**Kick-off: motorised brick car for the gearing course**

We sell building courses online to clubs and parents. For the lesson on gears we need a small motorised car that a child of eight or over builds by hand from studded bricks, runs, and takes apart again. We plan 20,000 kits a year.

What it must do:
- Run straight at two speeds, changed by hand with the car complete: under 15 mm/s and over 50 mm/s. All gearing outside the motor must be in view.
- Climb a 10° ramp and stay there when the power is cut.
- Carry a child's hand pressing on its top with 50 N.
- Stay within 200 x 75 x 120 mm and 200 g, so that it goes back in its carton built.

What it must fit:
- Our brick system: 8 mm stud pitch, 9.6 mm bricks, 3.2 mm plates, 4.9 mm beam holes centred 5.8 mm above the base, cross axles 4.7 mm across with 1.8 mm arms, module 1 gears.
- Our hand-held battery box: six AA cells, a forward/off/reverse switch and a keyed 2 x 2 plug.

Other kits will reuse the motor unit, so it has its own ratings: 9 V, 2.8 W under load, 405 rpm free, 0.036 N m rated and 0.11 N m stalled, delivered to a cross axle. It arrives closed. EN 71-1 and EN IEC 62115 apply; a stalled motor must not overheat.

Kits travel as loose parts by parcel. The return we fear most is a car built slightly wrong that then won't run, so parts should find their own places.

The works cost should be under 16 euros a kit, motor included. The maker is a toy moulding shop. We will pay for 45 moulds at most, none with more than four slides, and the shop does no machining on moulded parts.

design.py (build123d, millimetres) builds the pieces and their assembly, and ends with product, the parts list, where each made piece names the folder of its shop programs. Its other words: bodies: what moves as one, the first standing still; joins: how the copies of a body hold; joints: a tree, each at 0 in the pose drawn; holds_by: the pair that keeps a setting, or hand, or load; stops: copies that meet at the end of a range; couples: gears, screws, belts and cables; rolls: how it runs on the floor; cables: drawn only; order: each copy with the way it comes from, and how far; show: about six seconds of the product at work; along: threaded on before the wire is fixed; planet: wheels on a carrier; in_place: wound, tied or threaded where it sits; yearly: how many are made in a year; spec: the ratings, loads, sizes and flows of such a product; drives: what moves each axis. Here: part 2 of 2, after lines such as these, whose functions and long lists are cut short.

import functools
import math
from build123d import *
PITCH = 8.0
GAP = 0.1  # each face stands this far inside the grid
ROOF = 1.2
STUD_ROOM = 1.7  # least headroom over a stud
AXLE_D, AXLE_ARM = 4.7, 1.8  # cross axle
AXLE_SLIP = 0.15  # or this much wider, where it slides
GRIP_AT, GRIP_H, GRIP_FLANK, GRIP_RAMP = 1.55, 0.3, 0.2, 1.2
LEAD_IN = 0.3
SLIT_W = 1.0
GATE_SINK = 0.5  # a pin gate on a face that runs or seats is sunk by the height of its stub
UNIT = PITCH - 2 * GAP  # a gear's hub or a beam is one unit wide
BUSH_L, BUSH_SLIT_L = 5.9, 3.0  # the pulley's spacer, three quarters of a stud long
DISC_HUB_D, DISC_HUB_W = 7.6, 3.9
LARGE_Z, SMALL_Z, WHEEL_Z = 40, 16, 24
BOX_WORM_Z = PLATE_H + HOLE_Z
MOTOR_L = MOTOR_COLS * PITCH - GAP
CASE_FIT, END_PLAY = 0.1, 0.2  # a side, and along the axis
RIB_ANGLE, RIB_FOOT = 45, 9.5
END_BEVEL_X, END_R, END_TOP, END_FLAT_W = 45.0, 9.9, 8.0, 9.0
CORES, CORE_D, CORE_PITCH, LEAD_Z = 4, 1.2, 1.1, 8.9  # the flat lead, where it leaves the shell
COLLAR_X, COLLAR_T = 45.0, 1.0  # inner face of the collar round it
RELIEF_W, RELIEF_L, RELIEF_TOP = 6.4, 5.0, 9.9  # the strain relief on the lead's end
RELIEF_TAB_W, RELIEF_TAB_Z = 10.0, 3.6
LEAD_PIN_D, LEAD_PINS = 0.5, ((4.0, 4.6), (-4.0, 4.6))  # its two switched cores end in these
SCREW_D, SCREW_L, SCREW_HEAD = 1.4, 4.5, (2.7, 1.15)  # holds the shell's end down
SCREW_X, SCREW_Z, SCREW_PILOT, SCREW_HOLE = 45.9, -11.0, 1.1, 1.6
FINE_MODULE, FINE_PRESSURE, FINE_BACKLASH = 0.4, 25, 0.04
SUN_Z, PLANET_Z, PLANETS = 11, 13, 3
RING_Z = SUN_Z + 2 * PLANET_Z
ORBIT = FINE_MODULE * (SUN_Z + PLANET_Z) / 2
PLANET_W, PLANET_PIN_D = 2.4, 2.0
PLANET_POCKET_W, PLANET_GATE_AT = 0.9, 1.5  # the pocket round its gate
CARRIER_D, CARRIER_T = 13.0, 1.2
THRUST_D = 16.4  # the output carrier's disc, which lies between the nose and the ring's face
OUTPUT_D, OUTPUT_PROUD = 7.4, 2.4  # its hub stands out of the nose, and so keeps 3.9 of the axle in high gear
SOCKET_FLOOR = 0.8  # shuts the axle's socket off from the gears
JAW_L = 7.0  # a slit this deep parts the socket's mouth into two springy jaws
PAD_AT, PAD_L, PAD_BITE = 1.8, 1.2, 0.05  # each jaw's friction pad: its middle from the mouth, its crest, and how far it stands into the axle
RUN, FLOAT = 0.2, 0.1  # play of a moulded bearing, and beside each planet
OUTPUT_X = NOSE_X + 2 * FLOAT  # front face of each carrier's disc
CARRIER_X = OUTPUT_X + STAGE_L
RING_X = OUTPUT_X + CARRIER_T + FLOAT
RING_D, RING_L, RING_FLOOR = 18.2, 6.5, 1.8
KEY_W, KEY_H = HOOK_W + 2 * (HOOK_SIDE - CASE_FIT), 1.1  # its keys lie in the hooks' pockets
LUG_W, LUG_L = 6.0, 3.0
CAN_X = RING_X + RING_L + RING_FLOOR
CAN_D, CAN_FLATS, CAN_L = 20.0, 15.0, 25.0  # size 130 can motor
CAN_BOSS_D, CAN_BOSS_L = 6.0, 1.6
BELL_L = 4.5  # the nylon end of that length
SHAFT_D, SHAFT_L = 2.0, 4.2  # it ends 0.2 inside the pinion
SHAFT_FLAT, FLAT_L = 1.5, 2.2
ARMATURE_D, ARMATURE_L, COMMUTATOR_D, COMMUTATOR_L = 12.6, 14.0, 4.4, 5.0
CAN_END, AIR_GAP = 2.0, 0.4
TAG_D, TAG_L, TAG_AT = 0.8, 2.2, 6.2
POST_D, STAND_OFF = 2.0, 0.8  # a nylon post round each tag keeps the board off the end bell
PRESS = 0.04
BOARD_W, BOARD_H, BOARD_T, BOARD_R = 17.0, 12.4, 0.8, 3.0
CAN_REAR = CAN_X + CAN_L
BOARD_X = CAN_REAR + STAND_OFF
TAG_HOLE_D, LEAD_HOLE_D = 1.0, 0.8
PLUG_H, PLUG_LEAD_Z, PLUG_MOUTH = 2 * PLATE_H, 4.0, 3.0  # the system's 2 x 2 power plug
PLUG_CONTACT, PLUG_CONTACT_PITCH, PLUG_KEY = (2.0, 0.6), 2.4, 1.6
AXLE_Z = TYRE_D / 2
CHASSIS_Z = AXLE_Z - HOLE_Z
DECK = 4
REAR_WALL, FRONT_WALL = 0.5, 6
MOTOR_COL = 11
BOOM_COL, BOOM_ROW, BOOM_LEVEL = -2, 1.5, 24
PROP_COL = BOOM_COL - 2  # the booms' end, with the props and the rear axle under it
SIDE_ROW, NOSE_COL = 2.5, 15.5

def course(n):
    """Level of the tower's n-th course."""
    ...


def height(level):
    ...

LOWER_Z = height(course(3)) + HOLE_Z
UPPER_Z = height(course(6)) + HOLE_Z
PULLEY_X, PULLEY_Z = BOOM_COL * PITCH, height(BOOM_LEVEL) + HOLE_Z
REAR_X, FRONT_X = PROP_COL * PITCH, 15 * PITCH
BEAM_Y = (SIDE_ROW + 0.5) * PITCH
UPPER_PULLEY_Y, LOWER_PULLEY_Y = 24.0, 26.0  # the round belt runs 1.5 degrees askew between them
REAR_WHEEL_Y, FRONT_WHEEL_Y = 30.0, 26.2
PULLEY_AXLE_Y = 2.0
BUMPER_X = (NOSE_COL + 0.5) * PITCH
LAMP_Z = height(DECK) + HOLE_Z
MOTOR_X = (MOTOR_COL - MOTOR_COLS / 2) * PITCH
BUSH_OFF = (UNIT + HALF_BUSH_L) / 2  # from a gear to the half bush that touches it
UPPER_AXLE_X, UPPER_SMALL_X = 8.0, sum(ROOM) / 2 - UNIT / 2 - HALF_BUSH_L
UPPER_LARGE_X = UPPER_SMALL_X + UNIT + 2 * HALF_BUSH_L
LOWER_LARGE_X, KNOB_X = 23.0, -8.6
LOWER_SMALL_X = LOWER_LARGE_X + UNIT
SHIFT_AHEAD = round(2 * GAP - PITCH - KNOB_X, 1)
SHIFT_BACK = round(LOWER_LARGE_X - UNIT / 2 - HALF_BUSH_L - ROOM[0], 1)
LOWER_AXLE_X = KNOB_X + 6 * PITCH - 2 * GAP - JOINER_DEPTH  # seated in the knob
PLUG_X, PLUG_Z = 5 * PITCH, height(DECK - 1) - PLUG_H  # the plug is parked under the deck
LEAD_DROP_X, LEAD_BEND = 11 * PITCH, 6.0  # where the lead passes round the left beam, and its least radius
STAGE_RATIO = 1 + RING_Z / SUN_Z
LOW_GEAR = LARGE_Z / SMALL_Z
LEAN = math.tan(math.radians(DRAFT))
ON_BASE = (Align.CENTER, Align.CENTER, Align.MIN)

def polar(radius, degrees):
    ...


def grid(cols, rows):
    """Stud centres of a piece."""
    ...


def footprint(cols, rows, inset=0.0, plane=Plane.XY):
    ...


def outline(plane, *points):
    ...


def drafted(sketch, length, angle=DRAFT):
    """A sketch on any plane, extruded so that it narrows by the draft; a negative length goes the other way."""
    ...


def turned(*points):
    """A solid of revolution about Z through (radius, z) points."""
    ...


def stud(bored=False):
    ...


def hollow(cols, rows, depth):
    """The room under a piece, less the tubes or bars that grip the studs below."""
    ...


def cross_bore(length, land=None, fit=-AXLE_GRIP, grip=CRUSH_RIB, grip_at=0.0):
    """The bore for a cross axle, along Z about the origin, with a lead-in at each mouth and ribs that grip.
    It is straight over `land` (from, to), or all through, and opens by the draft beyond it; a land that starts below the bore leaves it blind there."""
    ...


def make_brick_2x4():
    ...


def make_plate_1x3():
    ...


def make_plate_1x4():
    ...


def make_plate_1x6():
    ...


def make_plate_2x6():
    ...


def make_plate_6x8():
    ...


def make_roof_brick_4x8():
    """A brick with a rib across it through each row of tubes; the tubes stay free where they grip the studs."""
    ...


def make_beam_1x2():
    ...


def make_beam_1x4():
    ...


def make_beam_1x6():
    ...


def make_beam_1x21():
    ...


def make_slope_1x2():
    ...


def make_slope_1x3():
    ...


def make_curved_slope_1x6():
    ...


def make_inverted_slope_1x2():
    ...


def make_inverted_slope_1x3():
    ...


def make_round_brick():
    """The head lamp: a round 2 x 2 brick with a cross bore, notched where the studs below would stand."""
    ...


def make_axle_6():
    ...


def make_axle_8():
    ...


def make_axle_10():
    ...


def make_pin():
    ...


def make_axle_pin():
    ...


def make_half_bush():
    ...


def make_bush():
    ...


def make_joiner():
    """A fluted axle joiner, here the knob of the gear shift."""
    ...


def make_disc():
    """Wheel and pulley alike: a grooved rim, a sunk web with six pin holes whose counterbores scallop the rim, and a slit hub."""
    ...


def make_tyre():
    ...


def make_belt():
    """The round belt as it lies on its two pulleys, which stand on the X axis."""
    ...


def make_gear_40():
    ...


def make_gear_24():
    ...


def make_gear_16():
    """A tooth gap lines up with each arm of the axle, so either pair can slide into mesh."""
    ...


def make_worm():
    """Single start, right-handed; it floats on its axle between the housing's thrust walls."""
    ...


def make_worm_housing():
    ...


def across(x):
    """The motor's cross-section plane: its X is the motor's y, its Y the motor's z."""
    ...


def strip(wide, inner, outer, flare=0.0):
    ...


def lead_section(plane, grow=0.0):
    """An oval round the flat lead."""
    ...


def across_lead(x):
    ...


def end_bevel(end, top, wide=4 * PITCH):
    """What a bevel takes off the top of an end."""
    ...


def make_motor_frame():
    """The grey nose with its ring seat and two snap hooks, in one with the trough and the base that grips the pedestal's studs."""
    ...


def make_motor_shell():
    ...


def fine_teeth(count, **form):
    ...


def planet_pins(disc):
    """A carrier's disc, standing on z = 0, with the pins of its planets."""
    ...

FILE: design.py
def make_output_carrier():
    """The second stage's carrier; its hub runs in the nose and is the blind socket for the lower axle, and its disc takes the axle's push to the ring.
    The socket's flats carry the torque. Its two jaws spring on the tips of the axle's arms and keep the shaft in the chosen gear;
    they are thinner outside by as much as the axle spreads them."""
    hub = OUTPUT_X + OUTPUT_PROUD
    depth, tip = hub + CARRIER_T - SOCKET_FLOOR, OUTPUT_D / 2 - hub * LEAN - PAD_BITE
    crest, near, far = AXLE_D / 2 - PAD_BITE, PAD_AT - PAD_L / 2 - hub, PAD_AT + PAD_L / 2 - hub
    pad = [(crest, near), (crest, far), (crest + GRIP_H, far + GRIP_RAMP), (crest + GRIP_H, LEAD_IN - hub)]
    with BuildPart() as piece:
        add(planet_pins(THRUST_D))
        add(turned((0, 0), (OUTPUT_D / 2, 0), (tip, LEAD_IN - hub), (tip - LEAD_IN, -hub), (0, -hub)))
        with Locations(Location((0, 0, depth / 2 - hub), (180, 0, 0))):
            add(cross_bore(depth, (-depth, SOCKET_FLOOR - depth / 2), AXLE_SLIP, None), mode=Mode.SUBTRACT)
        for way in (1, -1):
            extrude(outline(Plane.YZ, *[(way * y, z) for y, z in pad]), AXLE_ARM / 2 + LEAD_IN, both=True)
        with BuildSketch(Plane.YZ):
            with Locations((0, -hub)):
                SlotOverall(2 * JAW_L, SLIT_W, rotation=90)
        extrude(amount=OUTPUT_D, both=True, mode=Mode.SUBTRACT)
    return piece.part


def make_first_carrier():
    """The first stage's carrier, in one with the solid second sun. It floats clear of the can motor's shaft, centred by the planets of both stages."""
    with BuildPart() as piece:
        add(planet_pins(CARRIER_D))
        extrude(fine_teeth(SUN_Z), -(PLANET_W + FLOAT))
    return piece.part


def flatted(under=0.0):
    """The can motor's shaft across its flat."""
    with BuildSketch() as sketch:
        Circle((SHAFT_D - under) / 2)
        with Locations((SHAFT_FLAT - (SHAFT_D + under) / 2, 0)):
            Rectangle(SHAFT_D, SHAFT_D, align=(Align.MIN, Align.CENTER), mode=Mode.SUBTRACT)
    return sketch.sketch


def make_pinion():
    """The first sun, pressed on up to the shoulder of the shaft's flat, which it covers."""
    with BuildPart() as piece:
        extrude(fine_teeth(SUN_Z), PLANET_W)
        extrude(flatted(PRESS), PLANET_W, mode=Mode.SUBTRACT)
    return piece.part


def planet_gate_pocket():
    """A pocket for the gate in a planet's upper face, open to the bore."""
    with BuildPart() as pocket:
        with BuildSketch(Plane.XY.offset(PLANET_W)):
            SlotCenterPoint((PLANET_GATE_AT / 2, 0), (PLANET_GATE_AT, 0), PLANET_POCKET_W)
        extrude(amount=-GATE_SINK)
    return pocket.part


def make_planet():
    with BuildPart() as piece:
        extrude(fine_teeth(PLANET_Z), PLANET_W)
        Cylinder((PLANET_PIN_D + RUN) / 2, PLANET_W, align=ON_BASE, mode=Mode.SUBTRACT)
        add(planet_gate_pocket(), mode=Mode.SUBTRACT)
    return piece.part


def make_ring_gear():
    """A keyed cup with the teeth of both stages; its floor centres the can motor and two lugs take its torque."""
    length = RING_L + RING_FLOOR
    with BuildPart() as piece:
        Cone(RING_D / 2, RING_D / 2 + length * LEAN, length, align=ON_BASE)
        chamfer(piece.edges().sort_by(Axis.Z)[0], LEAD_IN)
        for way in (1, -1):
            key = outline(Plane.XY.offset(length), *strip(KEY_W + 2 * length * LEAN, RING_D / 2 - KEY_H / 2, RING_D / 2 + KEY_H)).rotate(Axis.Z, 90 + way * RIB_ANGLE)
            add(drafted(key, -length))
        with BuildSketch(Plane.XY.offset(length)):
            Circle(RING_D / 2)
            Rectangle(RING_D, LUG_W, mode=Mode.INTERSECT)
            Rectangle(CAN_FLATS + 2 * CASE_FIT, RING_D, mode=Mode.SUBTRACT)
        extrude(amount=LUG_L)
        extrude(fine_teeth(RING_Z, backlash=-FINE_BACKLASH, addendum=1.15, dedendum=0.75), RING_L, mode=Mode.SUBTRACT)
        Cylinder((CAN_BOSS_D - PRESS) / 2, length, align=ON_BASE, mode=Mode.SUBTRACT)
    return piece.part


def can_section():
    with BuildSketch() as sketch:
        Circle(CAN_D / 2)
        Rectangle(CAN_FLATS, CAN_D, mode=Mode.INTERSECT)
    return sketch.sketch


def rotor_room():
    front, rear, wide, bush = CAN_END - FLOAT, CAN_END + ARMATURE_L + COMMUTATOR_L + FLOAT, ARMATURE_D / 2 + AIR_GAP, (SHAFT_D + PRESS) / 2
    return turned((0, -CAN_BOSS_L), (bush, -CAN_BOSS_L), (bush, front), (wide, front), (wide, rear), (bush, rear), (bush, CAN_L), (0, CAN_L))


def make_can():
    """Steel can, magnets and front bush of the size 130 motor; its front face is z = 0 and its shaft points to -Z."""
    with BuildPart() as piece:
        extrude(can_section(), CAN_L - BELL_L)
        with Locations((0, 0, -CAN_BOSS_L)):
            Cylinder(CAN_BOSS_D / 2, CAN_BOSS_L, align=ON_BASE)
        chamfer(piece.edges().group_by(Axis.Z)[0], LEAD_IN)
        add(rotor_room(), mode=Mode.SUBTRACT)
    return piece.part


def make_end_bell():
    """Nylon end bell of the same motor, with its brushes, rear bush and thermistor inside; each tag stands on a post."""
    with BuildPart() as piece:
        extrude(Pos(0, 0, CAN_L) * can_section(), -BELL_L)
        with Locations((0, 0, CAN_L)):
            Cylinder(CAN_BOSS_D / 2, CAN_BOSS_L, align=ON_BASE)
        chamfer(piece.edges().group_by(Axis.Z)[-1], LEAD_IN)
        with Locations((0, TAG_AT, CAN_L), (0, -TAG_AT, CAN_L)):
            Cylinder(POST_D / 2, STAND_OFF, align=ON_BASE)
            Cylinder(TAG_D / 2, TAG_L, align=ON_BASE)
        add(rotor_room(), mode=Mode.SUBTRACT)
    return piece.part


def make_rotor():
    """Shaft, three-pole armature and commutator of the same motor."""
    with BuildPart() as piece:
        with Locations((0, 0, -SHAFT_L)):
            Cylinder(SHAFT_D / 2, SHAFT_L + CAN_L - FLOAT, align=ON_BASE)
        chamfer(piece.edges().sort_by(Axis.Z)[0], LEAD_IN)
        with Locations((SHAFT_FLAT - SHAFT_D / 2, 0, -SHAFT_L)):
            Box(SHAFT_D, SHAFT_D, FLAT_L, align=(Align.MIN, Align.CENTER, Align.MIN), mode=Mode.SUBTRACT)
        with BuildSketch(Plane.XY.offset(CAN_END)):
            Circle(ARMATURE_D / 2)
            with PolarLocations(ARMATURE_D / 2, 3):
                SlotOverall(ARMATURE_D / 2, SHAFT_D, mode=Mode.SUBTRACT)
        extrude(amount=ARMATURE_L)
        with Locations((0, 0, CAN_END + ARMATURE_L)):
            Cylinder(COMMUTATOR_D / 2, COMMUTATOR_L, align=ON_BASE)
    return piece.part


def make_board():
    """The suppression board, threaded over the motor's rear bearing and soldered to its tags, 0.8 off the nylon and 5.3 off the steel."""
    with BuildPart() as piece:
        with BuildSketch():
            RectangleRounded(BOARD_W, BOARD_H, BOARD_R)
            Circle((CAN_BOSS_D + RUN) / 2, mode=Mode.SUBTRACT)
            with Locations((TAG_AT, 0), (-TAG_AT, 0)):
                Circle(TAG_HOLE_D / 2, mode=Mode.SUBTRACT)
            with Locations(*LEAD_PINS):
                Circle(LEAD_HOLE_D / 2, mode=Mode.SUBTRACT)
        extrude(amount=BOARD_T)
    return piece.part


def make_lead():
    """The motor's end of the captive four-core lead, as far as the shell's face. A pull goes from its moulded-on strain relief into the shell's collar,
    a push from the relief's tab into the end bell; the tab's two pins are soldered in the board, so the case holds no loose wire."""
    foot = CAN_FLATS / 2
    with BuildPart() as piece:
        with BuildSketch(across(COLLAR_X)):
            with Locations((0, (foot + RELIEF_TOP) / 2)):
                RectangleRounded(RELIEF_W, RELIEF_TOP - foot, COLLAR_T)
        extrude(amount=-RELIEF_L)
        add(end_bevel(COLLAR_X, LEAD_Z + GAP), mode=Mode.SUBTRACT)
        with Locations((CAN_REAR, 0, RELIEF_TAB_Z)):
            Box(STAND_OFF, RELIEF_TAB_W, LEAD_Z - CORE_D / 2 - GAP - RELIEF_TAB_Z, align=(Align.MIN, Align.CENTER, Align.MIN))
        with BuildSketch(across(CAN_REAR)):
            with Locations(*LEAD_PINS):
                Circle(LEAD_PIN_D / 2)
        extrude(amount=TAG_L)
        with BuildSketch(across_lead(CAN_REAR)):
            with GridLocations(CORE_PITCH, 0, CORES, 1):
                Circle(CORE_D / 2)
        extrude(amount=MOTOR_L - CAN_REAR)
        add(end_bevel(MOTOR_L, END_TOP), mode=Mode.SUBTRACT)
    return piece.part


def make_plug():
    """The lead's other end: the system's 2 x 2 power plug. Underneath, one half grips two studs of the battery box,
    and the other has four contacts in a recess with a key in one corner. The lead enters from -X."""
    with BuildPart() as piece:
        extrude(footprint(2, 2), PLUG_H)
        with Locations(*[(x, y, PLUG_H) for x, y in grid(2, 2)]):
            add(stud())
        with Locations(Location((-PITCH / 2, 0, 0), (0, 0, 90))):
            add(hollow(2, 1, STUD_ROOM), mode=Mode.SUBTRACT)
        with BuildSketch(Plane.XY.shift_origin((PITCH / 2, 0, 0))):
            Rectangle(UNIT - 2 * ROOF, UNIT + PITCH - 2 * ROOF)
            with GridLocations(0, PLUG_CONTACT_PITCH, 1, CORES):
                Rectangle(*PLUG_CONTACT, mode=Mode.SUBTRACT)
            with Locations((UNIT / 2 - ROOF, (UNIT + PITCH) / 2 - ROOF)):
                Rectangle(PLUG_KEY, PLUG_KEY, align=Align.MAX, mode=Mode.SUBTRACT)
        extrude(amount=STUD_ROOM, mode=Mode.SUBTRACT)
        extrude(lead_section(Plane((GAP - PITCH, 0, PLUG_LEAD_Z), (0, 1, 0), (1, 0, 0)), CASE_FIT), PLUG_MOUTH, mode=Mode.SUBTRACT)
    return piece.part


def make_screw():
    """Thread-forming pan head screw with a cross recess; its head bears on z = 0."""
    head_d, head_h = SCREW_HEAD
    with BuildPart() as piece:
        Cylinder(head_d / 2, head_h, align=ON_BASE)
        fillet(piece.edges().sort_by(Axis.Z)[-1], LEAD_IN)
        add(turned((0, 0), (SCREW_D / 2, 0), (SCREW_D / 2, 0.8 * SCREW_D - SCREW_L), (SCREW_D / 10, -SCREW_L), (0, -SCREW_L)))
        with BuildSketch(Plane.XY.offset(head_h)):
            for turn in (0, 90):
                Rectangle(SCREW_D, SCREW_D / 4, rotation=turn)
        extrude(amount=-head_h / 2, mode=Mode.SUBTRACT)
    return piece.part


# ================================================================ the build
def both(col, row, level, turn=0):
    """A pair of places, right and left."""
    return [(col, -row, level, -turn), (col, row, level, turn)]


def crosswise(cols, courses, rows=(0,)):
    return [(col, row, course(n), 90) for n in courses for col in cols for row in rows]


WALL_ROWS = (FRONT_WALL - 0.5, FRONT_WALL + 0.5)
# name: mould, colour, (columns, rows, plates high, columns with studs, columns that stand on studs), places (column, row, level, turn)
BRICKS = {
    "Side beam 1x21": ("beam_1x21", "blue", (21, 1, 3, 21, 21), both(5.5, SIDE_ROW, 0)),
    "Red beam 1x6": ("beam_1x6", "red", (6, 1, 3, 6, 6), crosswise([REAR_WALL], (1, 2)) + both(MOTOR_COL, 0.5, DECK + 1)
                     + [(PROP_COL + aside, 0, DECK - 1, 90) for aside in (-0.5, 0.5)]),
    "Green beam 1x4": ("beam_1x4", "green", (4, 1, 3, 4, 4), [(NOSE_COL, 0, 0, 90)] + crosswise([REAR_WALL], (3, 4, 5, 6)) + crosswise(WALL_ROWS, (2, 3, 6)) + both(BOOM_COL, BOOM_ROW, BOOM_LEVEL)),
    "Red beam 1x2": ("beam_1x2", "red", (2, 1, 3, 2, 2), crosswise([NOSE_COL - 1, NOSE_COL], [1]) + crosswise([REAR_WALL, *WALL_ROWS], [7], (-1, 1))
                     + crosswise([REAR_WALL, WALL_ROWS[1]], [8]) + crosswise(WALL_ROWS[:1], [8], [1])
                     + [place for level in range(DECK + 2, BOOM_LEVEL - 3, 3) for place in both(PROP_COL, BOOM_ROW, level)]),  # the props
    "Green beam 1x2": ("beam_1x2", "green", (2, 1, 3, 2, 2), crosswise(WALL_ROWS[:1], [8], [-1])),
    "Red brick 2x4": ("brick_2x4", "red", (4, 2, 3, 4, 4), crosswise([FRONT_WALL], (1, 4, 5))),
    "Deck plate 6x8": ("plate_6x8", "grey", (8, 6, 1, 8, 8), [(4, 0, DECK - 1, 0)]),
    "Yellow plate 2x6": ("plate_2x6", "yellow", (6, 2, 1, 6, 6), [(col, 0, DECK - 1, 90) for col in (9, 11, 13, 15)]),
    "Green plate 2x6": ("plate_2x6", "green", (6, 2, 1, 6, 6), [(MOTOR_COL, 0, DECK, 0)]),
    "Green plate 1x3": ("plate_1x3", "green", (3, 1, 1, 3, 3), both(FRONT_WALL + 0.5, BOOM_ROW, course(9))),
    "Blue plate 1x4": ("plate_1x4", "blue", (4, 1, 1, 4, 4), both(BOOM_COL, BOOM_ROW, BOOM_LEVEL + 3) + both(BOOM_COL, BOOM_ROW, BOOM_LEVEL + 5)),
    "Red plate 1x6": ("plate_1x6", "red", (6, 1, 1, 6, 6), both(BOOM_COL + 1, BOOM_ROW, BOOM_LEVEL + 4)),
    "Roof brick 4x8": ("roof_brick_4x8", "red", (8, 4, 3, 8, 8), [(4, 0, course(9) + 1, 0)]),
    "Red slope 1x2": ("slope_1x2", "red", (2, 1, 3, 1, 2), both(8, SIDE_ROW, DECK) + both(NOSE_COL, 2, DECK, 90)),
    "Blue slope 1x3": ("slope_1x3", "blue", (3, 1, 3, 1, 3), both(2.5, SIDE_ROW, DECK) + both(5.5, SIDE_ROW, DECK, 180)),
    "Curved slope 1x6": ("curved_slope_1x6", "yellow", (6, 1, 3, 2, 6), both(10, 1.5, DECK)),
    "Red inverted slope 1x2": ("inverted_slope_1x2", "red", (2, 1, 3, 2, 1), both(REAR_WALL + 0.5, BOOM_ROW, course(8)) + both(FRONT_WALL + 1, BOOM_ROW, course(8))),
    "Blue inverted slope 1x3": ("inverted_slope_1x3", "blue", (3, 1, 3, 3, 1), both(BOOM_COL - 0.5, BOOM_ROW, BOOM_LEVEL - 3)),
}


def on_grid(col, row, level, turn=0):
    return Location((col * PITCH, row * PITCH, height(level)), (0, 0, turn))


def laid(name, piece):
    return [on_grid(*place) * piece for place in BRICKS[name][3]]


def lengthwise(x, z, y=0.0, turn=0.0):
    """Puts a piece's Z axis along the car."""
    return Location((x, y, z), (0, 90, 0)) * Rot(0, 0, turn)


def sideways(x, y, z, way=1):
    """Puts a piece's Z axis across the car."""
    return Location((x, y, z), (-90 * way, 0, 0))


MOTOR_AT = Location((MOTOR_X, 0, LOWER_Z))
PLANET_SEATS = [(MOTOR_X + disc + CARRIER_T + FLOAT, 360 * k / PLANETS) for disc in (OUTPUT_X, CARRIER_X) for k in range(PLANETS)]


def planet_place(x, angle):
    down, y = polar(ORBIT, angle)
    return lengthwise(x, LOWER_Z - down, y, angle * (1 - RING_Z / PLANET_Z))


if __name__ == "__main__":
    beam_1x2, beam_1x4, plate_2x6 = make_beam_1x2(), make_beam_1x4(), make_plate_2x6()
    axle_10, gear_40, gear_16, half_bush = make_axle_10(), make_gear_40(), make_gear_16(), make_half_bush()
    pin, axle_pin, disc, tyre, planet = make_pin(), make_axle_pin(), make_disc(), make_tyre(), make_planet()
    wheels = [sideways(x, way * y, AXLE_Z) for x, y in ((REAR_X, REAR_WHEEL_Y), (FRONT_X, FRONT_WHEEL_Y)) for way in (-1, 1)]
    belt_lean = math.degrees(math.atan2(PULLEY_Z - AXLE_Z, REAR_X - PULLEY_X))
    assembly = Compound(children=[
        *laid("Side beam 1x21", make_beam_1x21()),  # Side beam 1x21
        *laid("Red beam 1x6", make_beam_1x6()),  # Red beam 1x6
        *laid("Green beam 1x4", beam_1x4),  # Green beam 1x4
        *laid("Red beam 1x2", beam_1x2),  # Red beam 1x2
        *laid("Green beam 1x2", beam_1x2),  # Green beam 1x2
        *laid("Red brick 2x4", make_brick_2x4()),  # Red brick 2x4
        *laid("Deck plate 6x8", make_plate_6x8()),  # Deck plate 6x8
        *laid("Yellow plate 2x6", plate_2x6),  # Yellow plate 2x6
        *laid("Green plate 2x6", plate_2x6),  # Green plate 2x6
        *laid("Green plate 1x3", make_plate_1x3()),  # Green plate 1x3
        *laid("Blue plate 1x4", make_plate_1x4()),  # Blue plate 1x4
        *laid("Red plate 1x6", make_plate_1x6()),  # Red plate 1x6
        *laid("Roof brick 4x8", make_roof_brick_4x8()),  # Roof brick 4x8
        *laid("Red slope 1x2", make_slope_1x2()),  # Red slope 1x2
        *laid("Blue slope 1x3", make_slope_1x3()),  # Blue slope 1x3
        *laid("Curved slope 1x6", make_curved_slope_1x6()),  # Curved slope 1x6
        *laid("Red inverted slope 1x2", make_inverted_slope_1x2()),  # Red inverted slope 1x2
        *laid("Blue inverted slope 1x3", make_inverted_slope_1x3()),  # Blue inverted slope 1x3
        on_grid(NOSE_COL + 1, 0, 0, 90) * beam_1x4,  # Bumper beam 1x4-1
        *[lengthwise(BUMPER_X, AXLE_Z, way * PITCH, 90) * pin for way in (-1, 1)],  # Pin
        lengthwise(BUMPER_X, LAMP_Z) * make_round_brick(),  # Round brick-1
        *[sideways(FRONT_X, way * BEAM_Y, AXLE_Z, -way) * axle_pin for way in (-1, 1)],  # Axle pin
        Location((BUMPER_X, 0, LAMP_Z), (0, -90, 0)) * axle_pin,  # Axle pin-3
        MOTOR_AT * make_motor_frame(),  # Motor frame-1
        MOTOR_AT * make_motor_shell(),  # Motor shell-1
        MOTOR_AT * Location((SCREW_X, 0, SCREW_Z), (180, 0, 0)) * make_screw(),  # Case screw-1
        MOTOR_AT * make_lead(),  # Motor lead-1
        Pos(PLUG_X, 0, PLUG_Z) * make_plug(),  # Lead plug-1
        MOTOR_AT * Location(across(BOARD_X)) * make_board(),  # Suppression board-1
        lengthwise(MOTOR_X + CAN_X, LOWER_Z) * make_can(),  # Motor can-1
        lengthwise(MOTOR_X + CAN_X, LOWER_Z) * make_end_bell(),  # Motor end bell-1
        lengthwise(MOTOR_X + CAN_X, LOWER_Z) * make_rotor(),  # Motor rotor-1
        lengthwise(PLANET_SEATS[-1][0], LOWER_Z) * make_pinion(),  # Pinion-1
        lengthwise(MOTOR_X + RING_X, LOWER_Z) * make_ring_gear(),  # Ring gear-1
        lengthwise(MOTOR_X + CARRIER_X, LOWER_Z) * make_first_carrier(),  # First carrier-1
        lengthwise(MOTOR_X + OUTPUT_X, LOWER_Z) * make_output_carrier(),  # Output carrier-1
        *[planet_place(*seat) * planet for seat in PLANET_SEATS],  # Planet
        lengthwise(LOWER_AXLE_X, LOWER_Z) * axle_10,  # Axle 10-1
        lengthwise(LOWER_SMALL_X, LOWER_Z) * gear_16,  # Gear 16-1
        lengthwise(LOWER_LARGE_X, LOWER_Z) * gear_40,  # Gear 40-1
        lengthwise(LOWER_LARGE_X - BUSH_OFF, LOWER_Z) * half_bush,  # Half bush-1
        lengthwise(LOWER_SMALL_X + BUSH_OFF, LOWER_Z) * half_bush,  # Half bush-2
        lengthwise(KNOB_X, LOWER_Z) * make_joiner(),  # Shift knob-1
        lengthwise(UPPER_AXLE_X, UPPER_Z) * axle_10,  # Axle 10-2
        lengthwise(UPPER_SMALL_X, UPPER_Z) * gear_16,  # Gear 16-2
        lengthwise(UPPER_LARGE_X, UPPER_Z) * gear_40,  # Gear 40-2
        lengthwise(UPPER_SMALL_X - BUSH_OFF, UPPER_Z) * half_bush,  # Half bush-3
        lengthwise(UPPER_LARGE_X + BUSH_OFF, UPPER_Z) * half_bush,  # Half bush-4
        lengthwise(UPPER_SMALL_X + BUSH_OFF, UPPER_Z) * half_bush,  # Half bush-5
        lengthwise(UPPER_LARGE_X - BUSH_OFF, UPPER_Z) * half_bush,  # Half bush-6
        lengthwise(PULLEY_X, UPPER_Z) * make_worm(),  # Worm-1
        Pos(PULLEY_X, 0, UPPER_Z - BOX_WORM_Z) * make_worm_housing(),  # Worm housing-1
        sideways(PULLEY_X, 0, PULLEY_Z) * make_gear_24(),  # Gear 24-1
        sideways(PULLEY_X, PULLEY_AXLE_Y, PULLEY_Z) * make_axle_6(),  # Axle 6-1
        sideways(PULLEY_X, UPPER_PULLEY_Y - (DISC_HUB_W + BUSH_L) / 2 - GAP, PULLEY_Z) * make_bush(),  # Bush-1
        sideways(PULLEY_X, UPPER_PULLEY_Y, PULLEY_Z) * disc,  # Pulley-1
        *[sideways(REAR_X, way * LOWER_PULLEY_Y, AXLE_Z) * disc for way in (1, -1)],  # Pulley
        sideways(PULLEY_X, UPPER_PULLEY_Y, PULLEY_Z) * Rot(0, 0, belt_lean) * make_belt(),  # Belt-1
        sideways(REAR_X, 0, AXLE_Z) * make_axle_8(),  # Axle 8-1
        *[place * disc for place in wheels],  # Wheel
        *[place * tyre for place in wheels],  # Tyre
    ])


# ================================================================ product
COLOURS = {"red": "#c91a1f", "green": "#1f8a4a", "blue": "#1b56b5", "yellow": "#f5cd1b", "orange": "#f06a1e", "grey": "#a0a3a6", "dark grey": "#5f6266",
           "light grey": "#d4d6d8", "black": "#1b1b1d", "white": "#f4f4f4", "tan": "#e0c898"}
ACETAL, NYLON = "acetal (POM)", "PA6"
LEAD_GREY = f"{COLOURS['dark grey']} plastic"


def moulded(folder, colour, material="ABS", **more):
    return {"folder": folder, "material": material, "finish": f"{COLOURS[colour]} plastic", **more}


def cells(place, size, count):
    """Where the first `count` columns of a brick lie on the grid."""
    col, row, _, turn = place
    c, s = polar(1 / PITCH, turn)
    return {(round(col + x * c - y * s, 1), round(row + x * s + y * c, 1)) for x, y in grid(*size[:2])[:count * size[1]]}


# each brick: its level, the level of its top, the cells of its studs and those of its sockets
STACK = {f"{name}-{k}": (place[2], place[2] + size[2], cells(place, size, size[3]), cells(place, size, size[4]))
         for name, (_, _, size, places) in BRICKS.items() for k, place in enumerate(places, 1)}
STUD_JOINS = [[upper, lower, "press"] for upper, (level, _, _, sockets) in STACK.items() for lower, (_, top, studs, _) in STACK.items() if level == top and sockets & studs]
BOOMS = {way: sorted((copy for copy, (level, _, studs, _) in STACK.items() if level >= BOOM_LEVEL - 3 and any(col < 0 and row * way > 0 for col, row in studs)), key=lambda copy: STACK[copy][0]) for way in (-1, 1)}


def put(*copies, way=(0, 0, 1), travel=12):
    return {"put": list(copies), "from": list(way), "travel": travel}


def courses(first, last, cols=(-math.inf, math.inf)):
    """The bricks of these levels that stand between these columns, pressed down one by one from the lowest up; the booms are built aside."""
    return [put(copy) for level in range(first, last + 1) for copy, (at, _, _, sockets) in STACK.items()
            if at == level and copy not in BOOMS[-1] + BOOMS[1] and all(cols[0] < col < cols[1] for col, _ in sockets)]


def hinge(name, moves, at, axis, on="frame"):
    return {"name": name, "type": "hinge", "on": on, "moves": moves, "at": list(at), "axis": list(axis)}


def core_way(core):
    """One core of the flat lead: from the shell's oval, back along the motor's left side, round the left beam, and in a loop under the deck into the plug."""
    out, up, under = MOTOR_X + MOTOR_L - (LEAD_Z - END_TOP), LOWER_Z + LEAD_Z, PLUG_Z + PLUG_LEAD_Z
    side, low, mouth, loop = BEAM_Y + 2 * CORE_D, CHASSIS_Z - 2 * CORE_D, PLUG_X - PITCH + GAP, LEAD_BEND + CORE_D
    # place, heading, and the way in which the cores lie side by side
    points = [((out, 0, up), FORE, LEFT), ((out + loop + CORE_D, loop + CORE_D, up - CORE_D), LEFT, UP), ((out, 2 * loop + CORE_D, up - LEAD_BEND), (-1, 0.2, -0.5), (-0.5, 0, 1)),
              ((LEAD_DROP_X, side, height(DECK)), DOWN, AFT), ((LEAD_DROP_X, side, low + LEAD_BEND), DOWN, AFT), ((LEAD_DROP_X, side - LEAD_BEND, low), RIGHT, AFT),
              ((LEAD_DROP_X, 0, under), RIGHT, UP), ((LEAD_DROP_X - 2 * loop, -2 * loop, under), AFT, UP), ((mouth, -2 * loop, under), AFT, UP),
              ((mouth - loop, -loop - CORE_D / 2, under), LEFT, UP), ((mouth, 0, under), FORE, LEFT), ((mouth + PLUG_MOUTH, 0, under), FORE, LEFT)]
    aside = (core - (CORES - 1) / 2) * CORE_PITCH
    return [["frame", list(Vector(at) + aside * Vector(width).normalized()), list(heading)] for at, heading, width in points]


FORE, AFT, LEFT, RIGHT, UP, DOWN = (1, 0, 0), (-1, 0, 0), (0, 1, 0), (0, -1, 0), (0, 0, 1), (0, 0, -1)
MOTOR_AXIS = (MOTOR_X, 0, LOWER_Z)
MOTOR_SPEED, RUN_SECONDS = 405 * 6, 5  # degrees a second at 9 V
CAN_MOTOR = "size 130 brushed DC can motor 9 V 2 W, nylon end bell with 1.7 ohm 85 C PTC thermistor, flatted shaft 2 x 4.2"
SECOND_STAGE, FIRST_STAGE = [f"Planet-{k}" for k in (1, 2, 3)], [f"Planet-{k}" for k in (4, 5, 6)]
LOWER_SET, UPPER_SET = ["Half bush-1", "Gear 40-1", "Gear 16-1", "Half bush-2"], ["Half bush-3", "Gear 16-2", "Half bush-5", "Half bush-6", "Gear 40-2", "Half bush-4"]

product = {
    "name": "Motorised brick car with a two-speed gear tower",
    "yearly": 20000,
    "pieces": {
        **{name: moulded(folder, colour) for name, (folder, colour, _, _) in BRICKS.items()},
        "Bumper beam 1x4": moulded("beam_1x4", "green"),
        "Round brick": moulded("round_brick", "yellow"),
        "Pin": moulded("pin", "light grey", ACETAL),
        "Axle pin": moulded("axle_pin", "tan", ACETAL, flexible=True),  # its slit legs, 0.85 thick, spring through the beam's hole
        "Axle 6": moulded("axle_6", "black", ACETAL),
        "Axle 8": moulded("axle_8", "black", ACETAL),
        "Axle 10": moulded("axle_10", "black", ACETAL),
        "Half bush": moulded("half_bush", "yellow"),
        "Bush": moulded("bush", "dark grey"),
        "Shift knob": moulded("joiner", "green"),
        "Gear 40": moulded("gear_40", "grey", ACETAL),
        "Gear 24": moulded("gear_24", "grey", ACETAL),
        "Gear 16": moulded("gear_16", "grey", NYLON),
        "Worm": moulded("worm", "black", NYLON),
        "Worm housing": {"folder": "worm_housing", "material": "PC", "finish": "clear"},
        "Wheel": moulded("disc", "orange"),
        "Pulley": moulded("disc", "orange"),
        "Tyre": {"folder": "tyre", "material": "TPE", "finish": "black rubber"},
        "Belt": {"bought": "endless round silicone belt 1.78 x 201", "material": "silicone", "finish": "yellow rubber", "grams": 0.6},
        "Motor frame": moulded("motor_frame", "dark grey"),
        "Motor shell": moulded("motor_shell", "white"),
        "Ring gear": moulded("ring_gear", "white", ACETAL),
        "Output carrier": moulded("output_carrier", "orange", ACETAL),
        "First carrier": moulded("first_carrier", "white", ACETAL),
        "Pinion": moulded("pinion", "white", ACETAL),
        "Planet": moulded("planet", "black", NYLON),
        "Motor can": {"bought": CAN_MOTOR, "material": "steel DC01", "finish": "zinc steel", "grams": 10},
        "Motor end bell": {"bought": CAN_MOTOR, "material": NYLON, "finish": "white plastic", "grams": 1},
        "Motor rotor": {"bought": CAN_MOTOR, "material": "electrical steel M400-50A", "finish": "copper", "grams": 7},
        "Suppression board": {"folder": "board", "material": "FR4", "finish": "green plastic"},
        "Motor lead": {"bought": "flat four-core cable 9 V 2 A, 200 mm, with moulded-on strain relief and two solder pins", "material": "PVC", "finish": LEAD_GREY,
                       "grams": 0.15},  # of its end in the motor; the free length is the cable
        "Lead plug": {"bought": "keyed four-contact brick power plug 2 x 2, 9 V 2 A, insulation-piercing", "material": "ABS", "finish": LEAD_GREY, "grams": 1.8},
        "Case screw": {"bought": f"TAPPING {SCREW_D}x{SCREW_L}"},
    },

    "bodies": {
        "frame": ["Deck plate 6x8-1"],
        "rotor": ["Motor rotor-1", "Pinion-1"],
        "first carrier": ["First carrier-1"],
        "output": ["Output carrier-1"],
        **{f"planet {k}": [copy] for k, copy in enumerate(SECOND_STAGE + FIRST_STAGE, 1)},
        "lower shaft": ["Axle 10-1", *LOWER_SET, "Shift knob-1"],
        "worm shaft": ["Axle 10-2", *UPPER_SET, "Worm-1"],
        "pulley shaft": ["Axle 6-1", "Gear 24-1", "Bush-1", "Pulley-1"],
        "rear axle": ["Axle 8-1", "Pulley-2", "Pulley-3", "Wheel-1", "Wheel-2", "Tyre-1", "Tyre-2"],
        "right wheel": ["Axle pin-1", "Wheel-3", "Tyre-3"],
        "left wheel": ["Axle pin-2", "Wheel-4", "Tyre-4"],
    },
    "joins": [
        *STUD_JOINS,
        *[["Motor frame-1", f"Red beam 1x6-{k}", "press"] for k in (3, 4)],
        *[[f"Pin-{k}", held, "snap"] for k in (1, 2) for held in ("Green beam 1x4-1", "Bumper beam 1x4-1")],
        ["Axle pin-3", "Red beam 1x2-2", "snap"], ["Round brick-1", "Axle pin-3", "press"],
        ["Motor shell-1", "Motor frame-1", "snap"], ["Motor can-1", "Ring gear-1", "press"],
        ["Suppression board-1", "Motor end bell-1", "solder"], ["Suppression board-1", "Motor lead-1", "solder"], ["Pinion-1", "Motor rotor-1", "press"],
        ["Lead plug-1", "Deck plate 6x8-1", "press"],
        *[[copy, "Axle 10-1", "press"] for copy in [*LOWER_SET, "Shift knob-1"]],
        *[[copy, "Axle 10-2", "press"] for copy in UPPER_SET],
        *[[copy, "Axle 6-1", "press"] for copy in ("Gear 24-1", "Bush-1", "Pulley-1")],
        *[[copy, "Axle 8-1", "press"] for copy in ("Pulley-2", "Pulley-3", "Wheel-1", "Wheel-2")],
        ["Wheel-3", "Axle pin-1", "press"], ["Wheel-4", "Axle pin-2", "press"],
        *[[f"Tyre-{k}", f"Wheel-{k}", "snap"] for k in (1, 2, 3, 4)],  # stretched over the rim into its groove
    ],
    "joints": [
        hinge("motor", "output", MOTOR_AXIS, AFT),
        hinge("first carrier", "first carrier", MOTOR_AXIS, AFT),
        hinge("rotor", "rotor", MOTOR_AXIS, AFT),
        *[hinge(f"planet {k}", f"planet {k}", planet_place(*seat).position, AFT, "output" if k <= PLANETS else "first carrier") for k, seat in enumerate(PLANET_SEATS, 1)],
        # pulled back, the lower shaft leaves low gear (16 : 40, 60 : 1 to the wheels) and takes up high gear (40 : 16, 9.6 : 1)
        {"name": "shift", "type": "slide", "on": "output", "moves": "lower shaft", "at": list(MOTOR_AXIS), "axis": list(FORE), "range": [-SHIFT_BACK, SHIFT_AHEAD],
         "holds_by": ["Axle 10-1", "Output carrier-1"]},
        hinge("worm shaft", "worm shaft", (0, 0, UPPER_Z), FORE),
        hinge("pulley shaft", "pulley shaft", (PULLEY_X, 0, PULLEY_Z), LEFT),
        hinge("rear axle", "rear axle", (REAR_X, 0, AXLE_Z), LEFT),
        hinge("right wheel", "right wheel", (FRONT_X, -BEAM_Y, AXLE_Z), LEFT),
        hinge("left wheel", "left wheel", (FRONT_X, BEAM_Y, AXLE_Z), LEFT),
    ],
    "stops": [{"joint": "shift", "at": -SHIFT_BACK, "between": ["Half bush-1", "Green beam 1x4-2"]},
              {"joint": "shift", "at": SHIFT_AHEAD, "between": ["Shift knob-1", "Green beam 1x4-2"]}],
    "couples": [
        *[{"follows": f"planet {k}", "drive": "motor" if k <= PLANETS else "first carrier", "ratio": -RING_Z / PLANET_Z, "between": [f"Planet-{k}", "Ring gear-1"], "planet": True}
          for k in range(1, 2 * PLANETS + 1)],
        {"follows": "first carrier", "drive": "motor", "ratio": STAGE_RATIO, "between": ["First carrier-1", "Planet-1"], "planet": True},
        {"follows": "rotor", "drive": "first carrier", "ratio": STAGE_RATIO, "between": ["Pinion-1", "Planet-4"], "planet": True},
        # this is low gear; with the shift pulled back, Gear 40-1 drives Gear 16-2 instead, at 2.5 times the motor's speed
        {"follows": "worm shaft", "drive": "motor", "ratio": 1 / LOW_GEAR, "between": ["Gear 40-2", "Gear 16-1"]},
        {"follows": "pulley shaft", "drive": "worm shaft", "ratio": 1 / WHEEL_Z, "between": ["Gear 24-1", "Worm-1"]},
        {"follows": "rear axle", "drive": "pulley shaft", "between": ["Pulley-2", "Pulley-1"], "belt": "Belt-1"},
    ],
    "rolls": {"along": list(FORE), "wheels": [["rear axle", "Tyre-1"], ["rear axle", "Tyre-2"], ["right wheel", "Tyre-3"], ["left wheel", "Tyre-4"]], "driven_by": "rear axle"},
    "drives": [{"joint": "motor", "by": ["Motor can-1", "Motor rotor-1"], "rated": 0.036, "peak": 0.11, "speed": MOTOR_SPEED, "brake": False}],
    # One rail: 9 V, 0.31 A at the rated load and 0.85 A stalled, from the hand-held battery box, whose forward / off / reverse switch is the controller and the stop.
    # For a run the plug is taken from under the deck and pressed on the box. The lead's two switched cores go to the suppression board, and through its fuse to the motor's two tags.
    # The fuse guards the lead against a short; at 60 C it still holds 0.35 A. A stall is cut by the thermistor in the end bell, which switches at 85 C whatever the cells give:
    # it makes 0.16 W at the rated load, and 0.7 to 1.1 W stalled on 7.2 to 9 V. There is no brake, encoder or sensor: the dry worm, at 7 degrees of lead, parks the car.
    "cables": [{"d": CORE_D, "finish": LEAD_GREY, "through": core_way(core)} for core in range(CORES)],  # the lead's free length
    "order": [
        {"group": "board", "steps": [put("Suppression board-1"), put("Motor lead-1", way=AFT)]},
        {"group": "can", "steps": [put("Motor can-1", "Motor end bell-1", "Motor rotor-1"), put("Pinion-1", way=AFT), put("@board", way=FORE), put("Ring gear-1", way=AFT, travel=20),
                                   put(*FIRST_STAGE, way=AFT), put("First carrier-1", way=AFT), put(*SECOND_STAGE, way=AFT), put("Output carrier-1", way=AFT)]},
        # all is soldered in the open; the lead's bare end is then passed out through the shell, which slides home along it, and the plug is pressed on last
        {"group": "motor", "steps": [put("Motor frame-1"), put("@can", way=FORE, travel=55), put("Motor shell-1", way=FORE, travel=40), put("Case screw-1", way=DOWN)]},
        *[{"group": f"{side} boom", "steps": [put(copy) for copy in BOOMS[way]]} for side, way in (("right", -1), ("left", 1))],
        {"group": "worm box", "steps": [put("Worm housing-1"), put("Worm-1", way=RIGHT, travel=16), put("Gear 24-1", travel=25)]},
        *[{"group": f"wheel {k}", "steps": [put(f"Wheel-{k}"), put(f"Tyre-{k}", way=LEFT)]} for k in (1, 2, 3, 4)],
        # each axle stands in a nest of the right depth, and takes its pieces one at a time: the first down to the nest's face, each other against the one before
        *[{"group": name, "steps": [put(axle), *[put(copy, way=AFT, travel=80) for copy in reversed(stack)]]}
          for name, axle, stack in (("upper shaft", "Axle 10-2", UPPER_SET), ("lower shaft", "Axle 10-1", LOWER_SET))],
        {"group": "front wall", "steps": courses(course(3), course(9), (FRONT_WALL - 1, FRONT_WALL + 2))},
        {"group": "rear wall", "steps": courses(course(3), course(9), (0, 1))},
        # the walls are slid onto the finished shafts and tied by the roof; the knob is pressed home against the axle's far end, and only then is the motor slid onto the axle
        {"group": "tower", "steps": [put("@front wall"), put("@upper shaft", way=AFT, travel=30), put("@lower shaft", way=AFT, travel=70), put("@rear wall", way=AFT, travel=50),
                                     put("@worm box", way=AFT, travel=35), put("@right boom", "@left boom", travel=35), put("Axle 6-1", way=RIGHT, travel=48),
                                     *courses(course(9) + 1, course(9) + 1), put("Shift knob-1", way=AFT), put("@motor", way=FORE, travel=16)]},
        *courses(0, course(2)),
        *courses(course(2) + 1, BOOM_LEVEL - 4, (PROP_COL - 1, PROP_COL + 1)),  # the rest of the props
        put("@tower", travel=25), put("Lead plug-1", way=DOWN),
        put("Bush-1", way=LEFT), put("Pulley-1", way=LEFT),
        put("Pin-1", "Pin-2", "Axle pin-3", way=FORE), put("Bumper beam 1x4-1", way=FORE), put("Round brick-1", way=FORE),
        put("Axle 8-1", way=LEFT, travel=64), put("Pulley-2", way=LEFT), put("Pulley-3", way=RIGHT),
        {"put": ["Belt-1"], "in_place": "wound"},  # it is endless, and is stretched over the two pulleys
        put("Axle pin-1", way=RIGHT), put("Axle pin-2", way=LEFT),
        put("@wheel 1", "@wheel 3", way=RIGHT), put("@wheel 2", "@wheel 4", way=LEFT),
    ],
    "show": [{"move": {"shift": -SHIFT_BACK}, "seconds": 0.5}, {"move": {"shift": 0}, "seconds": 0.5},
             {"move": {"motor": MOTOR_SPEED * RUN_SECONDS}, "seconds": RUN_SECONDS, "steady": True}],
    "spec": {"grams": 191,
             "volts": 9, "watts": 2.8, "size": [186, 64, 113],
             "loads": [{"joint": "motor", "newton_metres": 0.11},  # stalled
                       {"on": "Roof brick 4x8-1", "newtons": 50, "way": [0, 0, -1], "at": [FRONT_WALL * PITCH, -PITCH, height(course(9) + 4)]}]},  # a child's hand
}
